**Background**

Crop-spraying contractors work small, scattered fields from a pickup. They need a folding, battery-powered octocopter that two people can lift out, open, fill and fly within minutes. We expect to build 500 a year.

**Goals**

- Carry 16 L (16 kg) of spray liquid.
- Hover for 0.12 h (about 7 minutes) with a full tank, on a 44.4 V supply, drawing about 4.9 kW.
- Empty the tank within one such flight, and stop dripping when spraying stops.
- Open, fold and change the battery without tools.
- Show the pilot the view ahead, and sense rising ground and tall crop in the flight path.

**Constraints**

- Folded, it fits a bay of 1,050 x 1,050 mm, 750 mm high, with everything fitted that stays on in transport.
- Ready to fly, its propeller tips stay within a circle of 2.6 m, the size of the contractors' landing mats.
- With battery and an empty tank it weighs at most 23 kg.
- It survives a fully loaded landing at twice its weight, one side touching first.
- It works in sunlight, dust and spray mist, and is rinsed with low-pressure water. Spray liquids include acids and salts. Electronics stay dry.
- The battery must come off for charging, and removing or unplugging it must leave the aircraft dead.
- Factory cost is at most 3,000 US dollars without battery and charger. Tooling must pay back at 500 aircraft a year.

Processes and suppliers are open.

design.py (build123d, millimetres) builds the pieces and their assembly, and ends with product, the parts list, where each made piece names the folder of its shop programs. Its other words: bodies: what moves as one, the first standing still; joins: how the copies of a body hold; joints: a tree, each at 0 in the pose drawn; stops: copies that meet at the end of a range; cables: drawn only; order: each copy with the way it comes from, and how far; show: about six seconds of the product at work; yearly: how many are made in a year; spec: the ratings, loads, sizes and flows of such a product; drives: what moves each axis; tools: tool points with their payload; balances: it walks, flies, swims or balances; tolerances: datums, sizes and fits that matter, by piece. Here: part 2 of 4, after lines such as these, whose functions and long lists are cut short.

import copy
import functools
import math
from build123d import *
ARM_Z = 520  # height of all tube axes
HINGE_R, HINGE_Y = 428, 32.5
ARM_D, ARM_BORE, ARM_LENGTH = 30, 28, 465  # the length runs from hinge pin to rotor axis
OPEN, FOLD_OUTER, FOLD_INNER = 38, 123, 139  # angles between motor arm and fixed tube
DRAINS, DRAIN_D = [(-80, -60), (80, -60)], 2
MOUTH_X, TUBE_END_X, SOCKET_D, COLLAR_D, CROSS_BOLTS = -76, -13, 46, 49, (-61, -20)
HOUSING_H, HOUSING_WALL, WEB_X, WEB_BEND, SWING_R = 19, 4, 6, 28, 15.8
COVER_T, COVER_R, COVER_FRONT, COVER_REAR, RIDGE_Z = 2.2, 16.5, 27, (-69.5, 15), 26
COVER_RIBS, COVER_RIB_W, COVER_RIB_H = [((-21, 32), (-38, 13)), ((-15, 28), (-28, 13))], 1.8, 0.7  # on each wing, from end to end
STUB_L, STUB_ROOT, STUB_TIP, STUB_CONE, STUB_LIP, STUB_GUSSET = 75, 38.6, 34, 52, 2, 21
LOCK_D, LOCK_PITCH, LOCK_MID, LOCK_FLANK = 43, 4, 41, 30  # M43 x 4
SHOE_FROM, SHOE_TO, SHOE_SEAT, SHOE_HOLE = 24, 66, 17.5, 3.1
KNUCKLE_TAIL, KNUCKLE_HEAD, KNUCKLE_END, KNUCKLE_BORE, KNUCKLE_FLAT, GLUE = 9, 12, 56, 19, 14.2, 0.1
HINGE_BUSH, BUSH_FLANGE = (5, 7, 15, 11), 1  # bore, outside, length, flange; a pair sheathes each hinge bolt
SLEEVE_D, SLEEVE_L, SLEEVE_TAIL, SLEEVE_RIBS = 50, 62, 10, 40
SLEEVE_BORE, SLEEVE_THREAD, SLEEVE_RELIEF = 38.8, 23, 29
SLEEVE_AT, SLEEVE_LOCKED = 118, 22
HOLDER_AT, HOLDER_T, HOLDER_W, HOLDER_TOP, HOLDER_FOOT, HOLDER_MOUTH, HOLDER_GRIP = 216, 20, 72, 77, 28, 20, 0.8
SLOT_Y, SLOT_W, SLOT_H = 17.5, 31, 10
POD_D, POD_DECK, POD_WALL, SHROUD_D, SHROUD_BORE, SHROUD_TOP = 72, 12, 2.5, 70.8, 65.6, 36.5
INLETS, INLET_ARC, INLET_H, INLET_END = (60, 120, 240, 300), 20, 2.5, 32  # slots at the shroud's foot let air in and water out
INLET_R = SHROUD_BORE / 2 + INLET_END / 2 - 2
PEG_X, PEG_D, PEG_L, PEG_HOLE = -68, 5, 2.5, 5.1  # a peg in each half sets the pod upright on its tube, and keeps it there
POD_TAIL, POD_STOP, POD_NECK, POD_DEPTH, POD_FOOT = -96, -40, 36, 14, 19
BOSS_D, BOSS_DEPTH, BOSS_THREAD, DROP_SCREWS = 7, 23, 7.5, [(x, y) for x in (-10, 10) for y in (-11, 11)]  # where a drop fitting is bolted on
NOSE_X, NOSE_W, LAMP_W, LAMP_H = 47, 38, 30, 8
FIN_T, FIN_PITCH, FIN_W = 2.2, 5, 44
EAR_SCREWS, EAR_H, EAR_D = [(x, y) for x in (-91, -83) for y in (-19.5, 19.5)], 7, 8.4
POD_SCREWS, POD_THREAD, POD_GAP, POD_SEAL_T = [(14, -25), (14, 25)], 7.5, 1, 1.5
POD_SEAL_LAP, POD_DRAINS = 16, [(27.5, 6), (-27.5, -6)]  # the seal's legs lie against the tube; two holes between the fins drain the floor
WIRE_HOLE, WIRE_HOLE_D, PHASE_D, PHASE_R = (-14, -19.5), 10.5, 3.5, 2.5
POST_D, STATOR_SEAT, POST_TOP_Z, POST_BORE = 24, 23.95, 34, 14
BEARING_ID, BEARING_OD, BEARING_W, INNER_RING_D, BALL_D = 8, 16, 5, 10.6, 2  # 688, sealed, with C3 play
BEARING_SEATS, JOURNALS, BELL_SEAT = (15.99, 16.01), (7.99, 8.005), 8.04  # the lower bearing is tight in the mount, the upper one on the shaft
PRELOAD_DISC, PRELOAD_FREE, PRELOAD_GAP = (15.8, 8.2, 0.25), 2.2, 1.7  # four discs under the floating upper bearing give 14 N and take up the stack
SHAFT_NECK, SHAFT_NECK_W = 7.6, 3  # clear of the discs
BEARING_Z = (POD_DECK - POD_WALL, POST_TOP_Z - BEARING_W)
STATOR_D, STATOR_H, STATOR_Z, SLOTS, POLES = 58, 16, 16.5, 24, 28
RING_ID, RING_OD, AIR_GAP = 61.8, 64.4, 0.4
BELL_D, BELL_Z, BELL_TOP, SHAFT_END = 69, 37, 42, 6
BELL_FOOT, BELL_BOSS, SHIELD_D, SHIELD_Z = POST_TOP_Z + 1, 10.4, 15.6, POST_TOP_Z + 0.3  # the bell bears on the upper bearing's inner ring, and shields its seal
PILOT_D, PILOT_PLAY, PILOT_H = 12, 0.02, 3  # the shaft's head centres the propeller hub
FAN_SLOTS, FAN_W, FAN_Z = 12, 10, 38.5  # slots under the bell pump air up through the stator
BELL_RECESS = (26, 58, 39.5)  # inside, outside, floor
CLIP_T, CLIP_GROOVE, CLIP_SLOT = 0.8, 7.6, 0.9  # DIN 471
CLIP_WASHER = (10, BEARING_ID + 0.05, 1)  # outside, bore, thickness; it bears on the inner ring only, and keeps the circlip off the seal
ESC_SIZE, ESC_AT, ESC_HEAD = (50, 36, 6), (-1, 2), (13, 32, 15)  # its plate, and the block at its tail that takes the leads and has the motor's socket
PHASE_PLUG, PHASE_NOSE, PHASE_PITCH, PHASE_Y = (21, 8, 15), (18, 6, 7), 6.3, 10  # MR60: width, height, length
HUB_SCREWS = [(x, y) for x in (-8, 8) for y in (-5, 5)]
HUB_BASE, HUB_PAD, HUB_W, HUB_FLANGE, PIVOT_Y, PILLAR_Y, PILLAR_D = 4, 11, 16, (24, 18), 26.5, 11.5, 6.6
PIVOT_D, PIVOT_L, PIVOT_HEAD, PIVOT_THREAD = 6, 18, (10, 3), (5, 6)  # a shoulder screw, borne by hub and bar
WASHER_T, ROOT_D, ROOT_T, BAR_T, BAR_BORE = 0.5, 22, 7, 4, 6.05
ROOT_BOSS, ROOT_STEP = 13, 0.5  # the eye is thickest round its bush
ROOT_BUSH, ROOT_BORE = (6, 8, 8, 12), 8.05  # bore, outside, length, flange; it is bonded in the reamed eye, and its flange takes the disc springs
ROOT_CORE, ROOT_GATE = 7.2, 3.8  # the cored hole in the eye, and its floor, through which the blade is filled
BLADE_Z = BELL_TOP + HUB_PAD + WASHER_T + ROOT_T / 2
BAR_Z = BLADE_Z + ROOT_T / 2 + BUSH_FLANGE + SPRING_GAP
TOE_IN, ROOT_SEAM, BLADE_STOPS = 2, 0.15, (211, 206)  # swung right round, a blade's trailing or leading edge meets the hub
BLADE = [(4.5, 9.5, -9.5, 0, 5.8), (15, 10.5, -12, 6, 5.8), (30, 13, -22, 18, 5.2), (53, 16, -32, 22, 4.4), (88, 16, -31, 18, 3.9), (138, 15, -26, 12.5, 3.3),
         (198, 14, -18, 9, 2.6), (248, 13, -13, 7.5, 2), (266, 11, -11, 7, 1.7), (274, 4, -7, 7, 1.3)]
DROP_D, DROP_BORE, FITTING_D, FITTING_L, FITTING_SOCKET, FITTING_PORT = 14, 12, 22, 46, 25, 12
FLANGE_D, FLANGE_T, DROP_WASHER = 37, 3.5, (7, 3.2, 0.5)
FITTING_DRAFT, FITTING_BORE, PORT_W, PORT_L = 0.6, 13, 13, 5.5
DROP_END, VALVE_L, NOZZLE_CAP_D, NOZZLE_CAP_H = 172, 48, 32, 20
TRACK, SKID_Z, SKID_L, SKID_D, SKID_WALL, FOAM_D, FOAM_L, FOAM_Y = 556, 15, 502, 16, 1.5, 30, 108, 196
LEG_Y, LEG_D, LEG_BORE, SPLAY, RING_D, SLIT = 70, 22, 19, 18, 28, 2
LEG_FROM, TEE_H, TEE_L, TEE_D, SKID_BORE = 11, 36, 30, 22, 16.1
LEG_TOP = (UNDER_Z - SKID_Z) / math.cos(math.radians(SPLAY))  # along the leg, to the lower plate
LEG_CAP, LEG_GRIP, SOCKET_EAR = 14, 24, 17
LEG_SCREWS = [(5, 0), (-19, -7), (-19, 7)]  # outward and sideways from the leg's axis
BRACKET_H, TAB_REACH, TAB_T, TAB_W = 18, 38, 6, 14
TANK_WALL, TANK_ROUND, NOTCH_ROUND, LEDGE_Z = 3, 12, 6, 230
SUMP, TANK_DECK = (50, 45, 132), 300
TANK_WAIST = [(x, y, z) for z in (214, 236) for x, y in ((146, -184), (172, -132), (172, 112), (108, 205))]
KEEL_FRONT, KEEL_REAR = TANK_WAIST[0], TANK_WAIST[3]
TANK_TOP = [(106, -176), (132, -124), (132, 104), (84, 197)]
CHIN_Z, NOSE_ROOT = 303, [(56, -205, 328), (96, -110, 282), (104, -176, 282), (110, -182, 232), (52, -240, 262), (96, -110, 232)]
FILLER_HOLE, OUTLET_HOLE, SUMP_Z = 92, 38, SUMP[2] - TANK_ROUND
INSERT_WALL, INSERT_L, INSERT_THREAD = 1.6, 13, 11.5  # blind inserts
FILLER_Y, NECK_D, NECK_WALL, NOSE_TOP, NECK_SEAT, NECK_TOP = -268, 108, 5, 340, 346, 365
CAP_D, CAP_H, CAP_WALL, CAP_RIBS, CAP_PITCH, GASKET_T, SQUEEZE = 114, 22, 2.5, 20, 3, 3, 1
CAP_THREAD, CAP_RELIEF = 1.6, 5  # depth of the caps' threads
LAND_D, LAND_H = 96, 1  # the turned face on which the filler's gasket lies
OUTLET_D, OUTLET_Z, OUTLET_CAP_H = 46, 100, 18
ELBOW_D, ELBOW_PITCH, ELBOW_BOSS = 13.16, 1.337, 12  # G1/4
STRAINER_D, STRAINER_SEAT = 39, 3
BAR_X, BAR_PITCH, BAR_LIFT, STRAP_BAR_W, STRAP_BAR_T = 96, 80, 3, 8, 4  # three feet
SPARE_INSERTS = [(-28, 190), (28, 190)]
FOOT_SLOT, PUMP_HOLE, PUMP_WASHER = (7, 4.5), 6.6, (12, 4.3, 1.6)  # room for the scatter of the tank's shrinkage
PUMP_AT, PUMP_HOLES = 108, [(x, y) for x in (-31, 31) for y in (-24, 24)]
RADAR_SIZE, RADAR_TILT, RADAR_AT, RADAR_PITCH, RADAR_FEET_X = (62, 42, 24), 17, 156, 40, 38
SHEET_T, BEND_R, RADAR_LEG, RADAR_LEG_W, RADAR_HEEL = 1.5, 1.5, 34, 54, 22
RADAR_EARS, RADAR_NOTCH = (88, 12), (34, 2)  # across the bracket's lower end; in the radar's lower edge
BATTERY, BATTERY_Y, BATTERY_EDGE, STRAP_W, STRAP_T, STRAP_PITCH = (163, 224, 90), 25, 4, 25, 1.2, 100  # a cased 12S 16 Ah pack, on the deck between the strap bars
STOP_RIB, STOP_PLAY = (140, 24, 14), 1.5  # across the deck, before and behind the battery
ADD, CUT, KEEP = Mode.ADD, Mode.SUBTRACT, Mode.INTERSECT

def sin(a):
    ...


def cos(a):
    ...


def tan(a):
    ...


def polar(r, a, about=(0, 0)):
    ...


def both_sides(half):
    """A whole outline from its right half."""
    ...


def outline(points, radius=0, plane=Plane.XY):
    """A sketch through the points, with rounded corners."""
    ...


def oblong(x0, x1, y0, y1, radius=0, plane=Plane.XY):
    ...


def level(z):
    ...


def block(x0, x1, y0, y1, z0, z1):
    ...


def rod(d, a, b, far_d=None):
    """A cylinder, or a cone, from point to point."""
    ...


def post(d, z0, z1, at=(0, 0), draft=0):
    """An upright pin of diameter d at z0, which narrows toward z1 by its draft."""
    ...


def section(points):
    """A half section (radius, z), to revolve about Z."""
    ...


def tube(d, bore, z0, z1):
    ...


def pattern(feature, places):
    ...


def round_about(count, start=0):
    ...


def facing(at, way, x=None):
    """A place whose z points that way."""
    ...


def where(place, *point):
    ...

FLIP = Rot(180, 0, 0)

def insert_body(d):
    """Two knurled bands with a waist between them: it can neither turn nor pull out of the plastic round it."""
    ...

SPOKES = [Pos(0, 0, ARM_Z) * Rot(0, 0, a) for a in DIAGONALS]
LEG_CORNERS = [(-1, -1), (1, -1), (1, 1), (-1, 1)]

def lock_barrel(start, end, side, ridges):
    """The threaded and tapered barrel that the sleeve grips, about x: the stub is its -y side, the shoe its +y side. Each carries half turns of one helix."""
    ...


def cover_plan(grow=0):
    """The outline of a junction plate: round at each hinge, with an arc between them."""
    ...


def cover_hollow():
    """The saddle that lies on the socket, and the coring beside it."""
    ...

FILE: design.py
def make_junction_plate():
    top, (rear, _) = HOUSING_H + COVER_T, COVER_REAR
    tiers = [([(rear - 2, 13), (-19, 38), (-12, 32), (-3, 20)], top - 0.5), ([(rear - 2, 11.5), (-20, 35), (-13, 30), (-4, 19)], top + 1),
             ([(rear - 2, 10), (-21, 31), (-14, 26), (-5, 17)], top + 1.2), ([(rear - 2, 6), (-40, 9), (-18, 11), (-10, 8)], RIDGE_Z)]
    with BuildPart() as crown:
        loft([outline([(x, -y) for x, y in half] + half[::-1], plane=level(z)) for half, z in tiers], ruled=True)
    with BuildPart() as ribs:
        with BuildSketch(level(top)):
            for (x0, y0), (x1, y1) in COVER_RIBS:
                for side in (-1, 1):
                    SlotCenterPoint(((x0 + x1) / 2, side * (y0 + y1) / 2), (x1, side * y1), COVER_RIB_W)
        extrude(amount=6, taper=3)
        add(Pos(0, 0, COVER_RIB_H) * crown.part, mode=KEEP)
    with BuildPart() as plate:
        add([block(rear - 5, 40, -60, 60, HOUSING_H, top), crown.part, ribs.part])
        add(rod(SOCKET_D + 4.6, (rear - 5, 0, 0), (-22, 0, 0)))
        extrude(Pos(0, 0, HOUSING_H) * cover_plan(), 12, dir=(0, 0, 1), taper=4, mode=KEEP)
        with BuildSketch(level(top)):  # sunk field behind the front edge
            add(oblong(5, 40, -HINGE_Y, HINGE_Y))
            with Locations((0, -HINGE_Y), (0, HINGE_Y)):
                Circle(15, mode=CUT)
            with Locations((8, 0)):
                Circle(9, mode=CUT)
        extrude(amount=-0.8, mode=CUT)
        add(post(13, top, top + 1, (8, 0), 65))
        add(cover_hollow(), mode=CUT)
        with Locations(*[(x, 0) for x in CROSS_BOLTS], (0, -HINGE_Y), (0, HINGE_Y)):
            Hole(5.5 / 2)
    return plate.part


def make_hinge_shoe():
    with BuildPart() as shoe:
        add(lock_barrel(SHOE_FROM, SHOE_TO, 1, [LOCK_MID + k * LOCK_PITCH for k in (-1.5, -0.5, 0.5, 1.5)]))
        add(rod(ARM_D, (0, 0, 0), (STUB_L, 0, 0)), mode=CUT)
        extrude(oblong(SHOE_FROM, SHOE_TO, -30, 30, plane=Plane.XZ.offset(-STUB_LIP)), 25, dir=(0, 1, 0), taper=2, mode=KEEP)
        add([rod(SHOE_HOLE, (LOCK_MID, 0, 0), (LOCK_MID, 30, 0)), rod(6.4, (LOCK_MID, SHOE_SEAT, 0), (LOCK_MID, 30, 0), 7.4)], mode=CUT)
    return shoe.part


KNUCKLE_PROFILE = [(ARM_D / 2 - 2.5, -KNUCKLE_TAIL), (ARM_D / 2, 5 - KNUCKLE_TAIL), (ARM_D / 2, KNUCKLE_HEAD), (ARM_BORE / 2 - GLUE, KNUCKLE_HEAD),
                   (ARM_BORE / 2 - GLUE, KNUCKLE_END - 1), (ARM_BORE / 2 - GLUE - 0.6, KNUCKLE_END)]
KNUCKLE_FLARE = [(KNUCKLE_BORE / 2 + 2, -KNUCKLE_TAIL), (KNUCKLE_BORE / 2 + 0.6, 1.4 - KNUCKLE_TAIL), (KNUCKLE_BORE / 2, 4 - KNUCKLE_TAIL)]  # the leads bend over it


def make_knuckle():
    """The hollow end of a motor arm, about z; the hinge bolt passes along x."""
    with BuildPart() as knuckle:
        revolve(section([*KNUCKLE_FLARE[::-1], *KNUCKLE_PROFILE, (KNUCKLE_BORE / 2, KNUCKLE_END)]), Axis.Z)
        add(block(-KNUCKLE_FLAT, KNUCKLE_FLAT, -20, 20, -20, 80), mode=KEEP)
        add([rod(HINGE_BUSH[1], (-20, 0, 0), (20, 0, 0)), rod(3, (0, 0, LOCK_MID), (0, 20, LOCK_MID))], mode=CUT)
    return knuckle.part


def make_motor_tube():
    with BuildPart() as piece:
        add(Rot(0, 90, 0) * tube(ARM_D, ARM_BORE, KNUCKLE_HEAD, ARM_LENGTH + POD_STOP))
        add([rod(SHOE_HOLE, (LOCK_MID, 0, 0), (LOCK_MID, 20, 0)), post(PEG_HOLE, -ARM_D, ARM_D, (ARM_LENGTH + PEG_X, 0))], mode=CUT)
    return piece.part


def lock_sleeve_moulding():
    """About z, from its mouth. Eight ribs inside form the cone that draws stub and shoe together."""
    r, bore, neck = SLEEVE_D / 2, SLEEVE_BORE / 2, SLEEVE_L - SLEEVE_TAIL
    cone = [(STUB_ROOT / 2, STUB_CONE - SLEEVE_LOCKED), (STUB_TIP / 2, STUB_L - SLEEVE_LOCKED)]
    with BuildPart() as sleeve:
        revolve(section([(LOCK_D / 2 + 1.2, 0), (r, 0), (r - 0.05, 3), (r - 0.6, 3.5), (r - 1.4, neck), (r - 5.5, SLEEVE_L), (ARM_D / 2 + 0.2, SLEEVE_L),
                         (ARM_D / 2 + 0.2, SLEEVE_L - 3),
                         (r - 7.5, SLEEVE_L - 3), (bore - 0.15, neck), (bore + 0.3, 4)]), Axis.Z)
        with BuildPart(mode=Mode.PRIVATE) as grip:
            loft([outline([(r - 2, -w), (top, -w / 2), (top, w / 2), (r - 2, w)], plane=level(z)) for z, top, w in ((2, r - 0.1, 1.7), (neck - 2, r - 0.55, 1))], ruled=True)
        add(pattern(grip.part, round_about(SLEEVE_RIBS, 4)))
        with BuildPart(mode=Mode.PRIVATE) as rib:
            revolve(section([(bore + 0.5, cone[0][1] - 1.5), *cone, (cone[1][0] - 0.1, SLEEVE_L - 2.5), (r - 6.5, SLEEVE_L - 2.5), (bore + 0.5, neck)]), Axis.Z)
            extrude(oblong(0, 30, -1.4, 1.4, plane=level(SLEEVE_L)), 40, dir=(0, 0, -1), taper=0.6, mode=KEEP)
        add(pattern(rib.part, round_about(8, 22.5)))
    return sleeve.part


def make_lock_sleeve():
    with BuildPart() as sleeve:
        add(lock_sleeve_moulding())
        add(post(LOCK_D, 0, SLEEVE_RELIEF), mode=CUT)  # the thread is chased after moulding
    return sleeve.part


def make_blade_holder():
    """Firm EVA foam (130 kg/m3, about 1 MPa) that clips on the tube and takes the two blade tips in toothed slots; the tube runs along z."""
    w = HOLDER_W / 2
    with BuildPart() as holder:
        with BuildSketch(level(HOLDER_T / 2)):
            add(outline(both_sides([(w - 10, -HOLDER_FOOT), (w, 16 - HOLDER_FOOT), (w, HOLDER_TOP)]), 9))
            Circle(ARM_D / 2 - HOLDER_GRIP, mode=CUT)
            add(outline(both_sides([(HOLDER_MOUTH / 2 + 4, -HOLDER_FOOT - 1), (HOLDER_MOUTH / 2, -16), (HOLDER_MOUTH / 2, 0)])), mode=CUT)
        extrude(amount=HOLDER_T / 2, both=True, taper=1)
        with BuildSketch(level(HOLDER_T / 2)):
            with Locations((-SLOT_Y, BLADE_Z + 2), (SLOT_Y, BLADE_Z + 2)):
                RectangleRounded(SLOT_W - 2, SLOT_H, 1)
        extrude(amount=HOLDER_T / 2, both=True, taper=-1, mode=CUT)
        with BuildSketch(level(HOLDER_T / 2)):
            with Locations((-SLOT_Y, BLADE_Z + 5.5), (SLOT_Y, BLADE_Z + 5.5)):
                with GridLocations(8, 0, 3, 1):
                    RectangleRounded(4.5, 8, 1)
        extrude(amount=HOLDER_T / 2, both=True, taper=1)
    return holder.part


# ---------------------------------------------------------------- motor pod
def pod_room(up, height):
    """The hollows of drum and nose, and the tube's seat with its cable way."""
    r = POD_D / 2
    nose = outline([(25, -NOSE_W / 2 - 1), (NOSE_X - 9, 3 - NOSE_W / 2), (NOSE_X - 9, NOSE_W / 2 - 3), (25, NOSE_W / 2 + 1)], 1)
    seat = outline([(POD_TAIL - 3, 0), (POD_TAIL - 1, ARM_D / 2), (POD_STOP, ARM_D / 2), (POD_STOP + 1.5, 9), (12 - r, 9), (12 - r, 0)])
    return [post(POD_D - 2 * POD_WALL, 0, height - POD_WALL, draft=3), Solid.extrude_taper(nose, (0, 0, 5 if up > 0 else LAMP_H), 3), Solid.revolve(seat, 180, Axis.X)]


def pod_half(up, height):
    """What both halves of the pod share, from the split plane up: drum, nose, tube clamp, fins and ears, and the room inside."""
    r, neck = POD_D / 2, POD_NECK / 2
    fins = range(POD_TAIL + 21, -POD_D // 2 - 2, FIN_PITCH)
    with BuildPart() as half:
        add(post(POD_D, 0, height, draft=1.5))
        revolve(outline([(POD_TAIL, 0), (POD_TAIL, ARM_D / 2), (POD_TAIL + 0.6, neck), (6 - r, neck), (10 - r, 8), (10 - r, 0)]), Axis.X, 180)
        loft([outline([(20, -NOSE_W / 2 - 9), (NOSE_X, -NOSE_W / 2), (NOSE_X, NOSE_W / 2), (20, NOSE_W / 2 + 9)]),
              outline([(20, -NOSE_W / 2 - 8), (NOSE_X - 0.4, -NOSE_W / 2 + 0.5), (NOSE_X - 0.4, NOSE_W / 2 - 0.5), (20, NOSE_W / 2 + 8)],
                      plane=level(3 if up > 0 else LAMP_H + 2)),
              outline([(20, -NOSE_W / 2 - 6), (r - 1, -NOSE_W / 2 - 1), (r - 1, NOSE_W / 2 + 1), (20, NOSE_W / 2 + 6)], plane=level(height - 0.5))], ruled=True)
        for x in fins:
            extrude(oblong(x - FIN_T / 2 - 0.2, x + FIN_T / 2 + 0.2, -FIN_W / 2, FIN_W / 2), 12 if up > 0 else POD_FOOT - 1, taper=1.5)
        for y in (EAR_SCREWS[0][1], EAR_SCREWS[1][1]):
            with BuildSketch():
                with Locations(((EAR_SCREWS[0][0] + EAR_SCREWS[2][0]) / 2, y)):
                    SlotCenterToCenter(EAR_SCREWS[2][0] - EAR_SCREWS[0][0], EAR_D)
            extrude(amount=EAR_H, taper=2)
        add(pod_room(up, height), mode=CUT)
        add(post(PEG_D, ARM_D / 2 + 0.5, ARM_D / 2 - PEG_L, (PEG_X, 0), 2))
        for x, y in POD_SCREWS:  # bosses, which run into the wall
            with BuildSketch(level(height - 1)):
                with Locations(Pos(x, y) * Rot(0, 0, math.degrees(math.atan2(y, x))) * Pos(0.7, 0)):
                    SlotOverall(9.4, 8)
            extrude(amount=1 - height, taper=1)
    return half.part


@functools.cache
def motor_mount_casting():
    with BuildPart() as mount:
        add(pod_half(1, POD_DECK))
        add(post(SHROUD_D, POD_DECK, SHROUD_TOP, draft=1))
        add(post(SHROUD_BORE, POD_DECK, SHROUD_TOP + 1, draft=-1.5), mode=CUT)
        add([post(POST_D + 4, POD_DECK, STATOR_Z + 0.4, draft=3), post(POST_D + 1.8, STATOR_Z, POST_TOP_Z + 0.4, draft=1.5)])
        add([post(POST_BORE + 0.6, POST_TOP_Z + 1, POD_DECK - POD_WALL - 1, draft=1.5), post(WIRE_HOLE_D, POD_DECK + 1, POD_DECK - POD_WALL - 1, WIRE_HOLE, 3)], mode=CUT)
    return mount.part


def make_motor_mount():
    with BuildPart() as mount:
        add(motor_mount_casting())
        add([tube(POST_D + 8, STATOR_SEAT, STATOR_Z, POST_TOP_Z + 1), post(POST_D + 2, POST_TOP_Z, POST_TOP_Z + 1)], mode=CUT)
        add([post(BEARING_SEATS[0], BEARING_Z[0] - 1, BEARING_Z[0] + BEARING_W), post(BEARING_SEATS[1], BEARING_Z[1] - PRELOAD_GAP, POST_TOP_Z + 1)], mode=CUT)
        add([post(3.4, 0, EAR_H, at) for at in EAR_SCREWS] + [post(3, 0, POD_THREAD, at) for at in POD_SCREWS], mode=CUT)
        with BuildSketch(level(POD_DECK)):
            for a in INLETS:
                SlotArc(Edge.make_circle(INLET_R, start_angle=a - INLET_ARC / 2, end_angle=a + INLET_ARC / 2), INLET_END)
        extrude(amount=INLET_H, mode=CUT)
    return mount.part


@functools.cache
def esc_housing_casting():
    """The finned lower half of the pod, split face down."""
    with BuildPart() as housing:
        add(pod_half(-1, POD_DEPTH))
        for x in range(-30, 31, FIN_PITCH):
            half = math.sqrt((POD_D / 2 - 1) ** 2 - (abs(x) + FIN_T / 2) ** 2)
            if abs(x - POD_SCREWS[1][0]) < FIN_PITCH:  # room for the screw heads
                half = POD_SCREWS[1][1] - 4
            extrude(oblong(x - FIN_T / 2, x + FIN_T / 2, -half, half, plane=level(POD_DEPTH - 0.5)), POD_FOOT - POD_DEPTH - 0.5, taper=3)
        for x, y in DROP_SCREWS:  # bosses, each webbed to the fins beside it
            extrude(oblong(x - FIN_PITCH, x + FIN_PITCH, y - BOSS_D / 2 - 0.5, y + BOSS_D / 2 + 0.5, plane=level(POD_DEPTH - 0.5)), POD_FOOT - POD_DEPTH - 0.5, taper=3)
            add(post(BOSS_D + 0.4, POD_FOOT - 2, BOSS_DEPTH, (x, y), 2))
        add(lamp_notch(), mode=CUT)
        add(block(POD_TAIL - 1, NOSE_X + 1, -POD_D, POD_D, -1, POD_GAP), mode=CUT)  # the clamp's slit, which the seal fills round the drum
    return housing.part


def lamp_notch():
    return Solid.extrude_taper(oblong(NOSE_X - 12, NOSE_X + 6, -LAMP_W / 2 - 0.5, LAMP_W / 2 + 0.5), (0, 0, LAMP_H), 3)


def make_esc_housing():
    with BuildPart() as housing:
        add(esc_housing_casting())
        add([post(3, 0, EAR_H, at) for at in EAR_SCREWS] + [post(3.4, 0, POD_DEPTH, at) for at in POD_SCREWS], mode=CUT)
        add([post(3, BOSS_DEPTH, BOSS_DEPTH - BOSS_THREAD, at) for at in DROP_SCREWS] + [post(DRAIN_D, POD_GAP, POD_DEPTH, at) for at in POD_DRAINS], mode=CUT)
    return housing.part


def make_pod_seal():
    """Closed-cell foam that shuts the seam round the drum and along the neck, where its two legs press on the tube; a shim on each pod screw limits its squeeze."""
    neck, grip = POD_NECK / 2 - 0.3, 0.4
    with BuildPart() as seal:
        with BuildSketch():
            Circle(POD_D / 2 - 0.2)
            add(outline([(20, -NOSE_W / 2 - 8.5), (NOSE_X - 0.3, 0.3 - NOSE_W / 2), (NOSE_X - 0.3, NOSE_W / 2 - 0.3), (20, NOSE_W / 2 + 8.5)]))
            add(oblong(POD_STOP - POD_SEAL_LAP, 0, -neck, neck))
            Circle(POD_D / 2 - 4.2, mode=CUT)
            add([oblong(-POD_D, 0, -9, 9), oblong(-POD_D, POD_STOP, grip - ARM_D / 2, ARM_D / 2 - grip)], mode=CUT)
        extrude(amount=POD_SEAL_T)
    return seal.part


PHASES = [polar(PHASE_R, a, WIRE_HOLE) for a in (60, 180, 300)]
POD_FLOOR, ESC_TAIL = POD_WALL - POD_DEPTH, ESC_AT[0] - ESC_SIZE[0] / 2
PHASE_SOCKET = facing((ESC_TAIL + ESC_HEAD[0], PHASE_Y, POD_FLOOR + ESC_SIZE[2] + PHASE_PLUG[1] / 2 + 0.2), (1, 0, 0), (0, 1, 0))


def make_lead_potting():
    """Shuts the hole of the phase leads, between the open motor and the controller's room."""
    with BuildPart() as potting:
        add(post(WIRE_HOLE_D - 2 * tan(3), POD_DECK, POD_DECK - POD_WALL, WIRE_HOLE, 3))
        with Locations(*PHASES):
            Hole(PHASE_D / 2)
    return potting.part


def phase_nose(play=0):
    """The keyed outline of the motor's plug."""
    w, h = PHASE_NOSE[0] / 2 + play, PHASE_NOSE[1] / 2 + play
    return outline([(-w, -h), (w, -h), (w, h - 2), (w - 2, h), (-w, h)])


def make_speed_controller():
    """Drawn about the rotor axis, on the pod's floor."""
    (w, l, h), (head_w, head_l, head_h), side = ESC_SIZE, ESC_HEAD, ESC_AT[1] + ESC_SIZE[1] / 2
    with BuildPart() as esc:
        extrude(oblong(ESC_TAIL, ESC_TAIL + w, side - l, side, 4, level(POD_FLOOR)), h)
        extrude(oblong(ESC_TAIL, ESC_TAIL + head_w, side - head_l, side, plane=level(POD_FLOOR)), head_h)
        add(rod(10, (ESC_TAIL + head_w, -6.5, POD_FLOOR + h + 4), (4, -6.5, POD_FLOOR + h + 4)))  # capacitor
        extrude(oblong(ESC_TAIL, ESC_TAIL + w, side - l, side, 4, level(POD_FLOOR)), head_h, mode=KEEP)
        extrude(PHASE_SOCKET * phase_nose(-0.02), -PHASE_NOSE[2] - 0.5, mode=CUT)
    return esc.part


def make_phase_plug():
    """The three-pole plug on the motor's leads; it enters along -z."""
    w, h, l = PHASE_PLUG
    with BuildPart() as plug:
        extrude(oblong(-w / 2, w / 2, -h / 2, h / 2, 2), l)
        extrude(phase_nose(), -PHASE_NOSE[2])
    return plug.part


def make_pod_lamp():
    with BuildPart() as lamp:
        extrude(oblong(NOSE_X - 8, NOSE_X + 0.5, -LAMP_W / 2, LAMP_W / 2, 1), LAMP_H - POD_GAP)
    return lamp.part


@functools.cache
def make_stator_stack():
    r = STATOR_D / 2
    with BuildPart() as stack:
        with BuildSketch():
            Circle(r)
            Circle(POST_D / 2, mode=CUT)
            with PolarLocations(0, SLOTS):
                add(outline([(17, -1), (r - 1.5, -2.4), (r - 1.5, -0.8), (r + 1, -0.8), (r + 1, 0.8), (r - 1.5, 0.8), (r - 1.5, 2.4), (17, 1)]), mode=CUT)
        extrude(amount=STATOR_H)
    return stack.part


def make_stator_windings():
    with BuildPart() as coils:
        revolve(outline([(17.5, -3), (STATOR_D / 2 - 2, -3), (STATOR_D / 2 - 2, STATOR_H + 3), (17.5, STATOR_H + 3)], 2, Plane.XZ), Axis.Z)
        add(make_stator_stack(), mode=CUT)
    return coils.part


def make_magnet_ring():
    with BuildPart() as ring:
        add(tube(RING_OD, RING_ID, -1, BELL_Z - STATOR_Z))
        with BuildSketch():
            with PolarLocations(0, POLES):
                add(oblong(STATOR_D / 2 + AIR_GAP, RING_ID / 2 + 0.3, -2.7, 2.7))
        extrude(amount=STATOR_H)
    return ring.part


BELL_UNDER = [(BEARING_ID / 2, POST_TOP_Z), (BELL_BOSS / 2, POST_TOP_Z), (BELL_BOSS / 2, SHIELD_Z), (SHIELD_D / 2, SHIELD_Z), (SHIELD_D / 2, BELL_FOOT),
              (RING_ID / 2 - 0.33, BELL_FOOT), (RING_ID / 2 - 0.03, BELL_FOOT + 0.3), (RING_ID / 2 - 0.03, BELL_Z), (RING_OD / 2, BELL_Z),
              (RING_OD / 2, FAN_Z), (BELL_D / 2, FAN_Z)]
BELL_OVER = [(BELL_D / 2, BELL_TOP - 1.5), (BELL_D / 2 - 1.5, BELL_TOP), (BEARING_ID / 2 + 0.4, BELL_TOP), (BEARING_ID / 2, BELL_TOP - 0.4)]


def make_rotor_bell():
    with BuildPart() as bell:
        revolve(section(BELL_UNDER + BELL_OVER), Axis.Z)
        inner, outer, floor = BELL_RECESS
        add(tube(outer, inner, BELL_FOOT, floor), mode=CUT)
        add(pattern(block(outer / 2 - FAN_W / 2, BELL_D, -FAN_W / 2, FAN_W / 2, BELL_FOOT, FAN_Z), round_about(FAN_SLOTS)), mode=CUT)
        with Locations(*HUB_SCREWS):
            Hole(3 / 2)
    return bell.part


WASHER_Z = BEARING_Z[0] - CLIP_WASHER[2]
GROOVE_Z, PILOT_R = (WASHER_Z - CLIP_T, WASHER_Z - CLIP_T + CLIP_SLOT), (PILOT_D - PILOT_PLAY) / 2
SHAFT_PROFILE = [(JOURNALS[0] / 2 - 0.4, SHAFT_END), (JOURNALS[0] / 2, SHAFT_END + 0.4), (JOURNALS[0] / 2, BEARING_Z[1] - 1), (JOURNALS[1] / 2, BEARING_Z[1]),
                 (JOURNALS[1] / 2, POST_TOP_Z), (BELL_SEAT / 2, POST_TOP_Z + 0.5), (BELL_SEAT / 2, BELL_TOP),
                 (PILOT_R, BELL_TOP), (PILOT_R, BELL_TOP + PILOT_H - 0.5), (PILOT_R - 0.5, BELL_TOP + PILOT_H)]


def make_rotor_shaft():
    with BuildPart() as shaft:
        revolve(section([(0, SHAFT_END), *SHAFT_PROFILE, (0, BELL_TOP + PILOT_H)]), Axis.Z)
        add([tube(BEARING_ID + 1, CLIP_GROOVE, *GROOVE_Z), tube(BEARING_ID + 1, SHAFT_NECK, BEARING_Z[1] - SHAFT_NECK_W, BEARING_Z[1])], mode=CUT)
    return shaft.part


# ---------------------------------------------------------------- propeller
PIVOTS, PILLARS = [(0, -PIVOT_Y), (0, PIVOT_Y)], [(0, -PILLAR_Y), (0, PILLAR_Y)]
PIVOT_Z = BAR_Z + BAR_T - PIVOT_L
PILLAR_H = BAR_Z - BELL_TOP


def hub_pad(s):
    """The raised seat of a blade, which tapers to its pillar."""
    lean = math.degrees(math.asin((HUB_W - PILLAR_D) / 2 / (PIVOT_Y - PILLAR_Y)))
    with BuildSketch() as pad:
        for y, d in ((PIVOT_Y, HUB_W), (PILLAR_Y, PILLAR_D)):
            with Locations((0, s * y)):
                Circle(d / 2)
        add(outline(both_sides([polar(PILLAR_D / 2, -s * lean, (0, s * PILLAR_Y)), polar(HUB_W / 2, -s * lean, (0, s * PIVOT_Y))])))
    return pad.face()


def make_hub():
    (w, l), waist = HUB_FLANGE, HUB_W / 2 - 2
    with BuildPart() as hub:
        with BuildSketch() as base:
            SlotCenterToCenter(2 * PIVOT_Y, HUB_W, rotation=90)
            add(outline(both_sides([(waist, -l), (w / 2, -l / 2), (w / 2, l / 2), (waist, l)]), 4))
            fillet([v for v in base.vertices() if abs(abs(v.X) - HUB_W / 2) < 0.01 and abs(v.Y) < l], 9)
        extrude(amount=HUB_BASE)
        extrude([hub_pad(s) for s in (-1, 1)], HUB_PAD)
        add([post(PILLAR_D, HUB_PAD, PILLAR_H, at) for at in PILLARS])
        with Locations(*HUB_SCREWS):
            Hole(3.4 / 2)
        Hole(PILOT_D / 2)
        with Locations(*[(*at, HUB_PAD) for at in PIVOTS]):
            CounterBoreHole(PIVOT_THREAD[0] / 2, PIVOT_D / 2, BELL_TOP + HUB_PAD - PIVOT_Z)
        add([post(3, PILLAR_H, PILLAR_H - 8, at) for at in PILLARS], mode=CUT)
    return hub.part

def make_hub_bar():
    with BuildPart() as bar:
        with BuildSketch():
            SlotCenterToCenter(2 * PIVOT_Y, HUB_W - 1, rotation=90)
            with GridLocations(HUB_W + 23, 0, 2, 1):
                Circle(14, mode=CUT)
        extrude(amount=BAR_T)
        with Locations(*PILLARS):
            Hole(3.4 / 2)
        with Locations(*PIVOTS):
            Hole(BAR_BORE / 2)
    return bar.part


def blade_rows(count=24):
    """BLADE at steps that shorten toward both ends, on curves that pass through its rows and never overshoot them."""
    steps = [math.hypot(b[0] - a[0], a[1] - b[1], a[2] - b[2]) for a, b in zip(BLADE, BLADE[1:])]
    rates = [[(v - u) / h for u, v in zip(a, b)] for a, b, h in zip(BLADE, BLADE[1:], steps)]
    slopes = [rates[0], *([2 * p * q / (p + q) if p * q > 0 else 0 for p, q in zip(a, b)] for a, b in zip(rates, rates[1:])), rates[-1]]
    for i in range(count):
        s, k = sum(steps) * (1 - math.cos(math.pi * (0.15 + 0.7 * i / (count - 1))) / math.cos(0.15 * math.pi)) / 2, 0
        while k < len(steps) - 1 and s > steps[k]:
            s, k = s - steps[k], k + 1
        t, h = s / steps[k], steps[k]
        yield [(1 + 2 * t) * (1 - t) ** 2 * a + t * (1 - t) ** 2 * h * p + t * t * (3 - 2 * t) * b + t * t * (t - 1) * h * q for a, b, p,
               q in zip(BLADE[k], BLADE[k + 1], slopes[k], slopes[k + 1])]


def aerofoil(row, side):
    """Control points of the upper (1) or lower (-1) skin, or of the camber line (0), from the leading edge."""
    x, lead, trail, angle, thick = row
    camber = 0.045 * (lead - trail) * min(angle / 7, 1)
    shape = [(0, 0, 0), (0, 0, 0.55), (0.3, 1.2, 0.75), (0.7, 1.1, 0.3), (1, 0, 0.45 / thick)]
    return [(x, y := lead + u * (trail - lead), y * tan(angle) + bow * camber + side * swell * thick) for u, bow, swell in shape]


def blade_section(row):
    upper, lower = aerofoil(row, 1), aerofoil(row, -1)
    return Wire([Edge.make_bezier(*upper), Edge.make_line(upper[-1], lower[-1]), Edge.make_bezier(*lower[::-1])])


@functools.cache
def blade_moulding():
    """The melt spreads from the middle of the eye, so that no weld line crosses it. Reaming takes out floor and sprue."""
    with BuildPart() as blade:
        add(Solid.make_loft([blade_section(row) for row in blade_rows()]))
        r, h = ROOT_D / 2, ROOT_T / 2
        top = [(0, h), (ROOT_BOSS / 2, h), (ROOT_BOSS / 2 + ROOT_STEP, h - ROOT_STEP), (r - 0.15, h - ROOT_STEP)]
        add(Rot(0, 0, 180) * Solid.revolve(section([*top, (r, ROOT_SEAM), *[(x, -z) for x, z in top[::-1]]]), 360, Axis.Z))
        add(post(ROOT_CORE, h, ROOT_GATE - h, draft=1), mode=CUT)
    return blade.part


@functools.cache
def make_blade_ccw():
    with BuildPart() as blade:
        add(blade_moulding())
        add(post(ROOT_BORE, -ROOT_T, ROOT_T), mode=CUT)
    return blade.part


def make_blade_cw():
    with BuildPart() as blade:
        add(make_blade_ccw())
        mirror(about=Plane.XZ, mode=Mode.REPLACE)
    return blade.part


# ---------------------------------------------------------------- landing gear: z runs up the leg, x points outward
EAR_X, EAR_W = RING_D / 2 + 4, 10


def clamp_ring(z0, z1):
    """A die-cast ring for the leg, with an ear at +x; it narrows from z0 to z1."""
    with BuildPart() as ring:
        add(post(RING_D + 1, z0, z1, draft=1))
        extrude(oblong(RING_D / 2 - 3, EAR_X + 4.5, -EAR_W / 2 - 0.6, EAR_W / 2 + 0.6, 1.5, level(z0)), abs(z1 - z0), dir=(0, 0, z1 - z0), taper=1)
    return ring.part


def slit_core(z0, z1, start=0):
    return Solid.extrude_taper(oblong(start, EAR_X + 7, -SLIT / 2 - 0.4, SLIT / 2 + 0.4, plane=level(z0)), (0, 0, z1 - z0), 1)


def clamp_core(z0, z1, slit_to):
    """The cored bore and slit, which enter at z0."""
    return post(LEG_D - 0.6, z0, z1, draft=1.5) + slit_core(z0, slit_to)


def clamp_holes(heights):
    """Clearance in one half of the ear, with a spot face for the head, and a thread in the other."""
    return [rod(d, (EAR_X, y0, z), (EAR_X, y1, z)) for z in heights for d, y0, y1 in ((6, -12, -EAR_W / 2), (3.4, -9, 0), (3, 0, 9))]


SOCKET_FOOT = -LEG_CAP - LEG_GRIP
SOCKET_SCREWS, BRACKET_SCREWS, TEE_SCREW = (SOCKET_FOOT + 5, SOCKET_FOOT + 12), (5, BRACKET_H - 5), TEE_H - 6
LEAN = Rot(0, SPLAY, 0)  # the upright, seen from a leg


def over_ear():
    """The room above the socket's ear."""
    top = SOCKET_FOOT + SOCKET_EAR
    return extrude(outline([(RING_D / 2 + 1.5, top), (RING_D / 2 + 0.9, 12), (30, 12), (30, top)], plane=Plane.XZ), EAR_W / 2 + 1.2, both=True, mode=Mode.PRIVATE)


@functools.cache
def leg_socket_casting():
    with BuildPart() as socket:
        add(post(RING_D + 1.6, 8, SOCKET_FOOT, draft=1))
        extrude(oblong(RING_D / 2 - 3, EAR_X + 4.5, -EAR_W / 2 - 1, EAR_W / 2 + 1, 1.5, level(8)), 8 - SOCKET_FOOT, dir=(0, 0, -1), taper=1)
        add(Solid.extrude_taper(oblong(-27, 0, -13, 13, 5, level(12)), (0, 0, -20), 2) - LEAN * block(-50, 50, -50, 50, -30, -7))  # foot
        add(LEAN * block(-50, 50, -50, 50, 0, 30), mode=CUT)
        with BuildPart(mode=Mode.PRIVATE) as hollow:  # round the middle screw's boss
            add(post(LEG_BORE - 0.5, -LEG_CAP, 4, draft=2))
            add(LEAN * block(-50, 50, -50, 50, -4, 30), mode=CUT)
            extrude(oblong(-2.5, 20, -4.5, 4.5, 3, level(2)), LEG_CAP + 3, dir=(0, 0, -1), taper=2, mode=CUT)
        add([clamp_core(SOCKET_FOOT, -LEG_CAP + 1, -LEG_CAP - 2), hollow.part, over_ear()], mode=CUT)
    return socket.part


def make_leg_socket():
    with BuildPart() as socket:
        add(leg_socket_casting())
        add(post(LEG_D, SOCKET_FOOT, -LEG_CAP), mode=CUT)
        add(clamp_holes(SOCKET_SCREWS) + [LEAN * post(4, 0, -16, at) for at in LEG_SCREWS], mode=CUT)
    return socket.part


BRACKET_AT = (LEDGE_Z - SKID_Z) / cos(SPLAY) - 6  # the ring's lower end, along the leg
TAB = Pos(0, 0, 6) * LEAN  # the tab's underside, on the leg's axis
TANK_LUG_X = TRACK / 2 - (LEDGE_Z - SKID_Z) * tan(SPLAY) - TAB_REACH


def bracket_cores():
    """A web closes the slit until the ring is bored."""
    return [post(LEG_D - 0.6, 0, BRACKET_H + 3, draft=1.5), slit_core(0, BRACKET_H + 1, LEG_D / 2 + 2)]


def under_tab():
    """The room below the tab, clear of the pad at its root."""
    root = -RING_D / 2 - 1.5
    return extrude(outline([(root + 0.2, -1), (root - 0.3, where(TAB, root / cos(SPLAY), 0, 0)[2] + 0.3 * tan(SPLAY)), where(TAB, -70, 0, 0)[::2], (-70, -1)],
                           plane=Plane.XZ), TAB_W, both=True, mode=Mode.PRIVATE)


@functools.cache
def tank_bracket_casting():
    with BuildPart() as bracket:
        add(clamp_ring(0, BRACKET_H))
        with BuildPart(mode=Mode.PRIVATE) as tab:
            with BuildSketch():
                SlotCenterToCenter(2 * TAB_REACH * cos(SPLAY), TAB_W + 1)
            extrude(amount=30, taper=1.5)
            add(block(-60, -8, -20, 20, 0, 30), mode=KEEP)
            add([under_tab(), TAB * block(-70, 10, -20, 20, TAB_T, 40)], mode=CUT)
        add(tab.part)
        add(bracket_cores(), mode=CUT)
    return bracket.part


def make_tank_bracket():
    with BuildPart() as bracket:
        add(tank_bracket_casting())
        add([post(LEG_D, -1, BRACKET_H + 5), block(0, 30, -SLIT / 2, SLIT / 2, -1, BRACKET_H + 1), *clamp_holes(BRACKET_SCREWS),
             TAB * post(5.5, -1, TAB_T + 1, (-TAB_REACH, 0))], mode=CUT)
    return bracket.part


def tee_cores():
    """The leg's core with the slit, and the two cores of the skid's bore."""
    return [clamp_core(TEE_H, LEG_FROM, LEG_FROM + 3), *[rod(SKID_D - 0.5, (s * TEE_L / 2, 0, 0), (0, 0, 0), SKID_D - 1.3) for s in (-1, 1)]]


@functools.cache
def skid_tee_casting():
    """The skid runs along x."""
    with BuildPart() as tee:
        add(rod(TEE_D, (-TEE_L / 2, 0, 0), (TEE_L / 2, 0, 0)))
        revolve(section([(0, 0), (TEE_D / 2 - 1, 0), (RING_D / 2, LEG_FROM - 3), (RING_D / 2, TEE_H), (0, TEE_H)]), Axis.Z)
        for s in (-1, 1):
            extrude(oblong(RING_D / 2 - 4, EAR_X + 4.5, TEE_SCREW - 6, TEE_H, 1.5, Plane.XZ), EAR_W / 2 + 0.3, dir=(0, s, 0), taper=2)
            add(rod(9, (0, 0, 0), (0, s * (TEE_D / 2 + 1), 0), 8))
        add(tee_cores(), mode=CUT)
    return tee.part


def make_skid_tee():
    with BuildPart() as tee:
        add(skid_tee_casting())
        add([post(LEG_D, TEE_H, LEG_FROM), rod(SKID_BORE, (-20, 0, 0), (20, 0, 0)), rod(3.4, (0, -20, 0), (0, 20, 0)), *clamp_holes([TEE_SCREW])], mode=CUT)
    return tee.part


def make_leg():
    return tube(LEG_D, LEG_BORE, LEG_FROM, LEG_TOP - LEG_CAP)


def make_skid():
    """It runs along z."""
    with BuildPart() as skid:
        add(tube(SKID_D, SKID_D - 2 * SKID_WALL, -SKID_L / 2, SKID_L / 2))
        add([rod(3.4, (-10, 0, z), (10, 0, z)) for z in (-LEG_Y, LEG_Y)], mode=CUT)
    return skid.part


def make_skid_sleeve():
    return tube(FOAM_D, SKID_D - 0.5, -FOAM_L / 2, FOAM_L / 2)


def make_skid_plug():
    r = SKID_D / 2 - SKID_WALL + 0.05
    with BuildPart() as plug:
        head = [(0, 14), (SKID_D / 2, 14), (SKID_D / 2 + 1, 13), (SKID_D / 2 + 1, 9), (SKID_D / 2, 9), (SKID_D / 2, 0)]
        revolve(section([*head, (r, 0), (r, -10), (r - 0.6, -11), (r - 1.5, -11), (r - 1.5, 10), (0, 10)]), Axis.Z)
    return plug.part


# ---------------------------------------------------------------- tank and spray system
def keel(corner, along):
    """A place on the tank's sloping underside, that far from the sump's edge; z points out of the tank."""
    sign = math.copysign(1, corner[1])
    run = Vector(0, corner[1] - sign * SUMP[1], corner[2] - SUMP[2]).normalized()
    out = Vector(0, sign * run.Z, -abs(run.Y))
    return facing(Vector(0, sign * SUMP[1], SUMP[2]) + run * along + out * TANK_ROUND, out, (1, 0, 0))


PUMP, RADAR_FOOT = keel(KEEL_REAR, PUMP_AT), keel(KEEL_FRONT, RADAR_AT)
LUGS = [Pos(sx * TANK_LUG_X, sy * LEG_Y, LEDGE_Z) for sx, sy in LEG_CORNERS]
BAR_FEET = [Pos(x, y, TANK_DECK) for x in (-BAR_X, BAR_X) for y in (-BAR_PITCH, 0, BAR_PITCH)]
PUMP_FEET = [PUMP * Pos(*at) for at in PUMP_HOLES]
RADAR_FEET = [RADAR_FOOT * Pos(x, -RADAR_HEEL / 2 - 2) for x in (-RADAR_FEET_X, RADAR_FEET_X)]
SMALL_INSERTS = BAR_FEET + PUMP_FEET + RADAR_FEET + [Pos(*at, TANK_DECK) for at in SPARE_INSERTS]
INSERTS = [(place, d) for places, d in ((LUGS, 5), (SMALL_INSERTS, 4)) for place in places]


@functools.cache
def tank_body(inset):
    """The tank as a solid, its skin moved in by inset: a faceted belly and a nose, all edges rounded, with a seat for the filler."""
    deck = TANK_DECK - TANK_ROUND
    belly = [SUMP, (SUMP[0], -SUMP[1], SUMP[2]), *TANK_WAIST, *[(x, y, deck) for x, y in TANK_TOP]]
    nose = [(*polar(48, a, (0, FILLER_Y)), z) for a in (-75, -45, -15) for z in (CHIN_Z, NOSE_TOP - TANK_ROUND)] + NOSE_ROOT
    rounded = []
    for corners in (belly, nose):
        with BuildPart() as lobe:
            ConvexPolyhedron(corners + [(-x, y, z) for x, y, z in corners], align=Align.NONE)
            offset(amount=TANK_ROUND - inset)
        rounded.append(lobe.part)
    with BuildPart() as notch:  # a ledge for each bracket
        ConvexPolyhedron([(x, y * w, z) for y in (-1, 1) for x, w, z in ((-6, 8, 8), (40, 14, 8), (-10, 12, 80), (40, 18, 80))], align=Align.NONE)
        offset(amount=8 + inset)
    l, w, h = STOP_RIB
    with BuildPart() as rib:
        add(block(inset - l / 2, l / 2 - inset, inset - w / 2, w / 2 - inset, -TANK_ROUND - NOTCH_ROUND, h - inset))
        fillet(rib.edges(), NOTCH_ROUND - inset)
    with BuildPart() as tank:
        add(rounded)
        notches = pattern(notch.part, [lug * Rot(0, 0, 90 - 90 * sx) for lug, (sx, _) in zip(LUGS, LEG_CORNERS)])
        lobes = tank.part
        add(notches, mode=CUT)
        fillet(new_edges(lobes, *notches, combined=tank.part), NOTCH_ROUND - inset)
        lobes, seat = tank.part, post(NECK_D - 2 * inset, NECK_SEAT - inset, NOSE_TOP - 12, (0, FILLER_Y), -3)
        add(seat)
        fillet(new_edges(lobes, seat, combined=tank.part), 2 + inset)
        lobes, ribs = tank.part, pattern(rib.part, [Pos(0, BATTERY_Y + s * (BATTERY[1] / 2 + STOP_PLAY + w / 2), TANK_DECK) for s in (-1, 1)])
        add(ribs)
        fillet(new_edges(lobes, *ribs, combined=tank.part), 2 + inset)
    return tank.part


def insert_boss(d):
    """The wall closes over each insert, and follows its waist."""
    r, t = d / 2 + INSERT_WALL + TANK_WALL, TANK_WALL
    with BuildPart() as boss:
        revolve(section([(0, -t / 2), (r + 1.1, -t / 2), (r + 1.1, 0.5 - t), (r, -t - 0.6), (r - 0.4, -0.55 * INSERT_L), (r, -0.75 * INSERT_L), (r, -INSERT_L - t),
                         (0, -INSERT_L - t)]), Axis.Z)
        fillet(boss.edges().group_by(Axis.Z)[0], t + 2)
    return boss.part


def make_tank():
    with BuildPart() as tank:
        add(tank_body(0))
        add(tank_body(TANK_WALL), mode=CUT)
        add([post(FILLER_HOLE, NECK_SEAT + 1, NECK_SEAT - 5, (0, FILLER_Y)), post(OUTLET_HOLE, SUMP_Z - 1, SUMP_Z + 5)], mode=CUT)
        add([place * insert_boss(d) for place, d in INSERTS])
        add([place * insert_body(d) for place, d in INSERTS], mode=CUT)
    return tank.part


def make_tank_neck(d, hole, length):
    """A threaded ring that is spin-welded on the tank, whose skin lies at z = 0."""
    r, spigot = d / 2, hole / 2 - 0.1
    with BuildPart() as neck:
        revolve(section([(r, 0), (r, length), (r - NECK_WALL, length), (r - NECK_WALL, 4), (spigot - 2, 2), (spigot - 2, -TANK_WALL), (spigot, -TANK_WALL),
                         (spigot, 0)]), Axis.Z)
    return neck.part


def filler_cap_moulding():
    """Its roof's underside lies at z = 0."""
    r, bore, foot = CAP_D / 2, NECK_D / 2 - CAP_THREAD, CAP_WALL - CAP_H
    with BuildPart() as cap:
        revolve(section([(3, 0), (LAND_D / 2, 0), (LAND_D / 2 + 0.1, -LAND_H - 0.4), (bore, -LAND_H - 0.4), (bore + 0.16, foot + 2.5), (NECK_D / 2 + 0.5, foot),
                         (r, foot), (r - 0.1, foot + 3), (r - 0.4, foot + 3.5),
                         (r - 0.7, CAP_WALL), (r - 1.7, CAP_WALL + 1),
                         (r - 4, CAP_WALL + 1), (r - 5, CAP_WALL), (3, CAP_WALL)]), Axis.Z)
        with BuildPart(mode=Mode.PRIVATE) as rib:
            loft([oblong(r - 2.2, top, -w, w, plane=level(z)) for z, top, w in ((foot, r + 0.8, 4.5), (-5, r + 0.5, 4), (-2, r - 1, 2))], ruled=True)
        add(pattern(rib.part, round_about(CAP_RIBS)))
    return cap.part


def make_filler_cap():
    with BuildPart() as cap:
        add(filler_cap_moulding())
        add(post(NECK_D, -LAND_H, -CAP_H), mode=CUT)  # the thread is chased after moulding
    return cap.part


def make_cap_vent():
    """A silicone breather with its tether, snapped into the cap."""
    with BuildPart() as vent:
        with BuildSketch():
            Circle(11)
            with Locations((-12, 0)):
                SlotOverall(58, 6)
        extrude(amount=1.5)
        add([post(14, 1.5, 6, draft=15), post(6.2, 0, -CAP_WALL), post(7.6, -CAP_WALL, -CAP_WALL - 3, draft=20)])
        Hole(0.75)
    return vent.part


def make_gasket(d):
    """Soft closed-cell EPDM sponge, which a hand squeezes by a third."""
    return tube(d + 0.2, d - 10, 0, GASKET_T)


OUTLET_RIM = OUTLET_CAP_H - CAP_WALL
OUTLET_SKIN = [(10, -ELBOW_BOSS), (10.5, 0.5 - ELBOW_BOSS), (10.5, -STRAINER_SEAT - 3), (OUTLET_D / 2 + 2.5, -STRAINER_SEAT - 3),
               (OUTLET_D / 2 + 3.5, -STRAINER_SEAT - 2), (OUTLET_D / 2 + 3.5, OUTLET_RIM)]


def make_outlet_cap():
    """The gasket's face lies at z = 0; the strainer sits in its floor and the boss takes the elbow."""
    with BuildPart() as cap:
        revolve(section([(ELBOW_D / 2, -ELBOW_BOSS), *OUTLET_SKIN, (OUTLET_D / 2, OUTLET_RIM), (OUTLET_D / 2, 0), (STRAINER_D / 2, 0), (STRAINER_D / 2, -STRAINER_SEAT),
                         (ELBOW_D / 2, -STRAINER_SEAT)]), Axis.Z)
    return cap.part


def make_strainer():
    """Its flange is trapped under the outlet's gasket."""
    with BuildPart() as strainer:
        revolve(section([(8, 0), (STRAINER_D / 2 - 0.1, 0), (STRAINER_D / 2 - 0.1, STRAINER_SEAT), (15, STRAINER_SEAT), (14, 36), (0, 36), (0, 35), (13, 35), (14, 1),
                         (8, 1)]), Axis.Z)
        with Locations(*[(0, 0, z) for z in (8, 18, 28)]):
            for turn in (0, 90):
                Box(40, 8, 7, rotation=(0, 0, turn), mode=CUT)
    return strainer.part


def make_outlet_elbow():
    """Push-in elbow G1/4 for 10 mm tube, its thread toward -z."""
    with BuildPart() as elbow:
        with BuildSketch():
            RegularPolygon(8.5, 6, major_radius=False)
        extrude(amount=5)
        add([post(ELBOW_D, 0, -8), post(17, 5, 26), rod(16, (0, 0, 17), (27, 0, 17))])
        add([post(8, -8, 20), rod(10.2, (2, 0, 17), (27, 0, 17))], mode=CUT)
    return elbow.part


def make_pump():
    """Diaphragm pump on its foot; the head lies at +y, with a port at each side."""
    with BuildPart() as pump:
        extrude(oblong(-38, 38, -32, 32, 6), 3)
        add([rod(46, (0, -52, 29), (0, 19, 29)), block(-15, 15, -28, 28, 2, 10)])
        extrude(oblong(-24, 24, 4, 54, 9, Plane.XZ.offset(-18)), 42, dir=(0, 1, 0))
        add(rod(16, (-46, 44, 30), (46, 44, 30)))
        add(rod(10.2, (-46, 44, 30), (46, 44, 30)), mode=CUT)
        with Locations(*PUMP_HOLES):
            Hole(PUMP_HOLE / 2)
    return pump.part


def make_flow_meter():
    """Turbine meter along z, with a stem that plugs into the pump."""
    with BuildPart() as meter:
        add([post(10.2, -15, 0), post(15, 0, 52), rod(32, (0, -9, 26), (0, 13, 26))])
        add([post(6.2, -15, 52)], mode=CUT)
    return meter.part


def make_hose_tee(stem=False):
    """Push-in tee for 6 mm tube: the run lies along z, the branch along x, and may be a stem."""
    with BuildPart() as tee:
        add([post(13, -17, 17), rod(13, (0, 0, 0), (17, 0, 0))])
        if stem:
            add(rod(6.2, (17, 0, 0), (31, 0, 0)))
        add([post(6.2, -17, 17), rod(4 if stem else 6.2, (0, 0, 0), (31, 0, 0))], mode=CUT)
    return tee.part


def make_hose_collar():
    return tube(12, 6.2, 0, 2.5)


def make_hose_fitting():
    """Push-in fitting M6 for 6 mm tube, its thread toward -z."""
    with BuildPart() as fitting:
        with BuildSketch():
            RegularPolygon(5, 6, major_radius=False)
        extrude(amount=6)
        add([post(6, 0, -6), post(11, 6, 17)])
        add([post(3, -6, 17), post(6.2, 4, 17)], mode=CUT)
    return fitting.part


FITTING_FLAT, SOCKET_FLOOR = FITTING_D / 2 + 0.3, FITTING_SOCKET - FITTING_L
PORT = facing(((FITTING_PORT - FLANGE_T) * tan(FITTING_DRAFT) - FITTING_FLAT, 0, -FITTING_PORT), (-cos(FITTING_DRAFT), 0, -sin(FITTING_DRAFT)))


def drop_fitting_moulding():
    with BuildPart() as fitting:
        add([post(FLANGE_D, 0, -FLANGE_T, draft=1), post(FITTING_D, -FLANGE_T, -FITTING_L, draft=FITTING_DRAFT)])
        chamfer(fitting.edges().group_by(Axis.Z)[0], 1.2)
        pad = oblong(-FITTING_FLAT, 0, -PORT_W / 2, PORT_W / 2, 1, level(-FLANGE_T))  # the hose fitting seals on it
        extrude(pad, FITTING_PORT + PORT_W / 2 - FLANGE_T, dir=(0, 0, -1), taper=FITTING_DRAFT)
        with BuildSketch(level(SOCKET_FLOOR)):
            Circle(FITTING_BORE / 2)
            add(oblong(-FITTING_D, PORT_L - FITTING_FLAT, -FITTING_D, FITTING_D), mode=CUT)
        extrude(amount=-SOCKET_FLOOR - FLANGE_T, taper=FITTING_DRAFT, mode=CUT)
        add(post(DROP_D + 2 * GLUE, SOCKET_FLOOR, -FITTING_L, draft=-FITTING_DRAFT), mode=CUT)
        with Locations(*DROP_SCREWS):
            Hole(3.4 / 2)
    return fitting.part


def make_drop_fitting():
    """Its flange is bolted under the pod; the liquid enters at its side and runs down the drop tube. It is of plastic, as no metal may share the liquid with the carbon."""
    with BuildPart() as fitting:
        add(drop_fitting_moulding())
        add(PORT * post(6, 1, -PORT_L - 2), mode=CUT)
    return fitting.part


def make_drop_tube():
    return tube(DROP_D, DROP_BORE, -DROP_END, SOCKET_FLOOR)


def make_nozzle_body():
    """Nozzle body with a diaphragm anti-drip valve at -x; the drop tube ends at z = 0."""
    with BuildPart() as body:
        with BuildSketch(level(10)):
            RegularPolygon(9, 6, major_radius=False)
        extrude(amount=-14)
        add([post(15, -4, -VALVE_L), post(23, -7, -10), post(22, 5 - VALVE_L, -VALVE_L), post(16, -VALVE_L, -VALVE_L - 12), rod(19, (9, 0, -22), (-16, 0, -22)),
             rod(27, (-16, 0, -22), (-32, 0, -22))])
        add([Location((0, 0, -22), (60 * k, 0, 0)) * block(-32, -17, -1.2, 1.2, -15, 15) for k in range(3)])
        extrude(outline(both_sides([(7, -36), (11, -28), (11, -9)]), plane=Plane.YZ), 1, both=True)  # webs under the collar
        add([post(DROP_D + 2 * GLUE, 10, 0), post(5, 0, -VALVE_L - 12), rod(12, (-32, 0, -22), (-30, 0, -22))], mode=CUT)
    return body.part


def make_nozzle_cap():
    r, h = NOZZLE_CAP_D / 2, NOZZLE_CAP_H
    with BuildPart() as cap:
        revolve(section([(8, 0), (r, 0), (r, 7 - h), (r - 4, 2 - h), (6, 2 - h), (5, -h - 2), (0.6, -h - 2), (0.6, -14), (2.5, -12), (8, -12)]), Axis.Z)
        with BuildSketch():  # a ring of pockets round the bayonet
            with PolarLocations(r - 3.2, 16, start_angle=11.25):
                Rectangle(2.8, 3.4)
        extrude(amount=-5, mode=CUT)
        for s in (-1, 1):
            extrude(outline([(s * (r - 4), -1), (s * (r + 4), -3), (s * (r + 6), 1 - h), (s * (r - 4), 3 - h)], 1, Plane.YZ), 1.5, both=True)
    return cap.part


def make_strap_bar():
    """Its middle foot is wide, and stops the battery sideways."""
    with BuildPart() as bar:
        with BuildSketch():
            Rectangle(STRAP_BAR_W, 2 * BAR_PITCH)
            RectangleRounded(2 * (BAR_X - BATTERY[0] / 2 - STOP_PLAY), 30, 5)
            with GridLocations(0, 2 * BAR_PITCH, 1, 2):
                SlotOverall(14, 13, rotation=90)
                SlotOverall(*FOOT_SLOT, rotation=90, mode=CUT)
            Circle(5.5 / 2, mode=CUT)
        extrude(amount=STRAP_BAR_T)
    return bar.part


RADAR_BEND = 90 + RADAR_TILT + math.degrees(math.atan2(KEEL_FRONT[2] - SUMP[2], -KEEL_FRONT[1] - SUMP[1]))
RADAR_HOLES = [(x, RADAR_LEG - 7) for x in (-RADAR_PITCH / 2, RADAR_PITCH / 2)]
RADAR_BACK = Pos(0, 0, SHEET_T + BEND_R) * Rot(RADAR_BEND, 0, 0) * Pos(0, 0, -SHEET_T - BEND_R)  # the hanging leg's outer face


def radar_heel():
    w = RADAR_LEG_W / 2
    with BuildSketch() as heel:
        add([oblong(-RADAR_FEET_X - 7, RADAR_FEET_X + 7, -RADAR_HEEL, -4, 3), oblong(-w, w, -4, 0)])
        with Locations(*[(x, -RADAR_HEEL / 2 - 2) for x in (-RADAR_FEET_X, RADAR_FEET_X)]):
            SlotOverall(*FOOT_SLOT, mode=CUT)
    return heel.sketch


def radar_leg():
    with BuildSketch() as leg:
        add(oblong(-RADAR_LEG_W / 2, RADAR_LEG_W / 2, 0, RADAR_LEG))
        with Locations((0, RADAR_LEG)):
            SlotOverall(*RADAR_EARS)
        with Locations(*RADAR_HOLES):
            Circle(3.4 / 2, mode=CUT)
    return leg.sketch


def make_radar_bracket():
    w = RADAR_LEG_W / 2
    with BuildPart() as bracket:
        extrude(radar_heel(), SHEET_T)
        revolve(oblong(-w, w, 0, SHEET_T, plane=Plane.XZ), Axis((0, 0, SHEET_T + BEND_R), (1, 0, 0)), RADAR_BEND)
        extrude(RADAR_BACK * radar_leg(), SHEET_T)
    return bracket.part


def make_radar():
    """It looks along -z; y runs down its back."""
    w, h, t = RADAR_SIZE
    with BuildPart() as radar:
        extrude(oblong(-w / 2, w / 2, -2, h - 2, 5), t, dir=(0, 0, -1), taper=3)
        chamfer(radar.edges().group_by(Axis.Z)[0], 2)
        wide, deep = RADAR_NOTCH
        extrude(outline(both_sides([(wide / 2, h - 3 - deep), (wide / 2 + deep + 2, h - 1)])), t, dir=(0, 0, -1), mode=CUT)
        add([post(3, 0, -8, at) for at in RADAR_HOLES], mode=CUT)
    return radar.part


# ---------------------------------------------------------------- where the copies stand
CENTRE = Pos(0, 0, ARM_Z)
JUNCTIONS = [spoke * Pos(HINGE_R, 0) for spoke in SPOKES]
SIDES = [1, -1] * 4  # outer, inner
FOLDS = [FOLD_OUTER if side > 0 else FOLD_INNER for side in SIDES]
PINS = [junction * Pos(0, side * HINGE_Y) for junction in JUNCTIONS for side in (1, -1)]
ARMS = [pin * Rot(0, 0, side * fold) for pin, side, fold in zip(PINS, SIDES, FOLDS)]
SHOES = [arm * (Location() if side > 0 else FLIP) for arm, side in zip(ARMS, SIDES)]
PODS = [arm * Pos(ARM_LENGTH, 0) for arm in ARMS]
BLADES = [[pod * Pos(0, s * PIVOT_Y, BLADE_Z) * Rot(0, 0, 180 + s * TOE_IN) for s in (-1, 1)] for pod in PODS]
SPRAY_ARMS = [1, 2, 5, 6]  # the four arms that lie along the sides
DROPS = [PODS[a] * Pos(0, 0, -BOSS_DEPTH) for a in SPRAY_ARMS]
ALONG = facing((0, 0, 0), (1, 0, 0), (0, 0, 1))  # z along an arm, x up
ACROSS = facing((0, 0, 0), (1, 0, 0), (0, 1, 0))  # z along an arm, y up
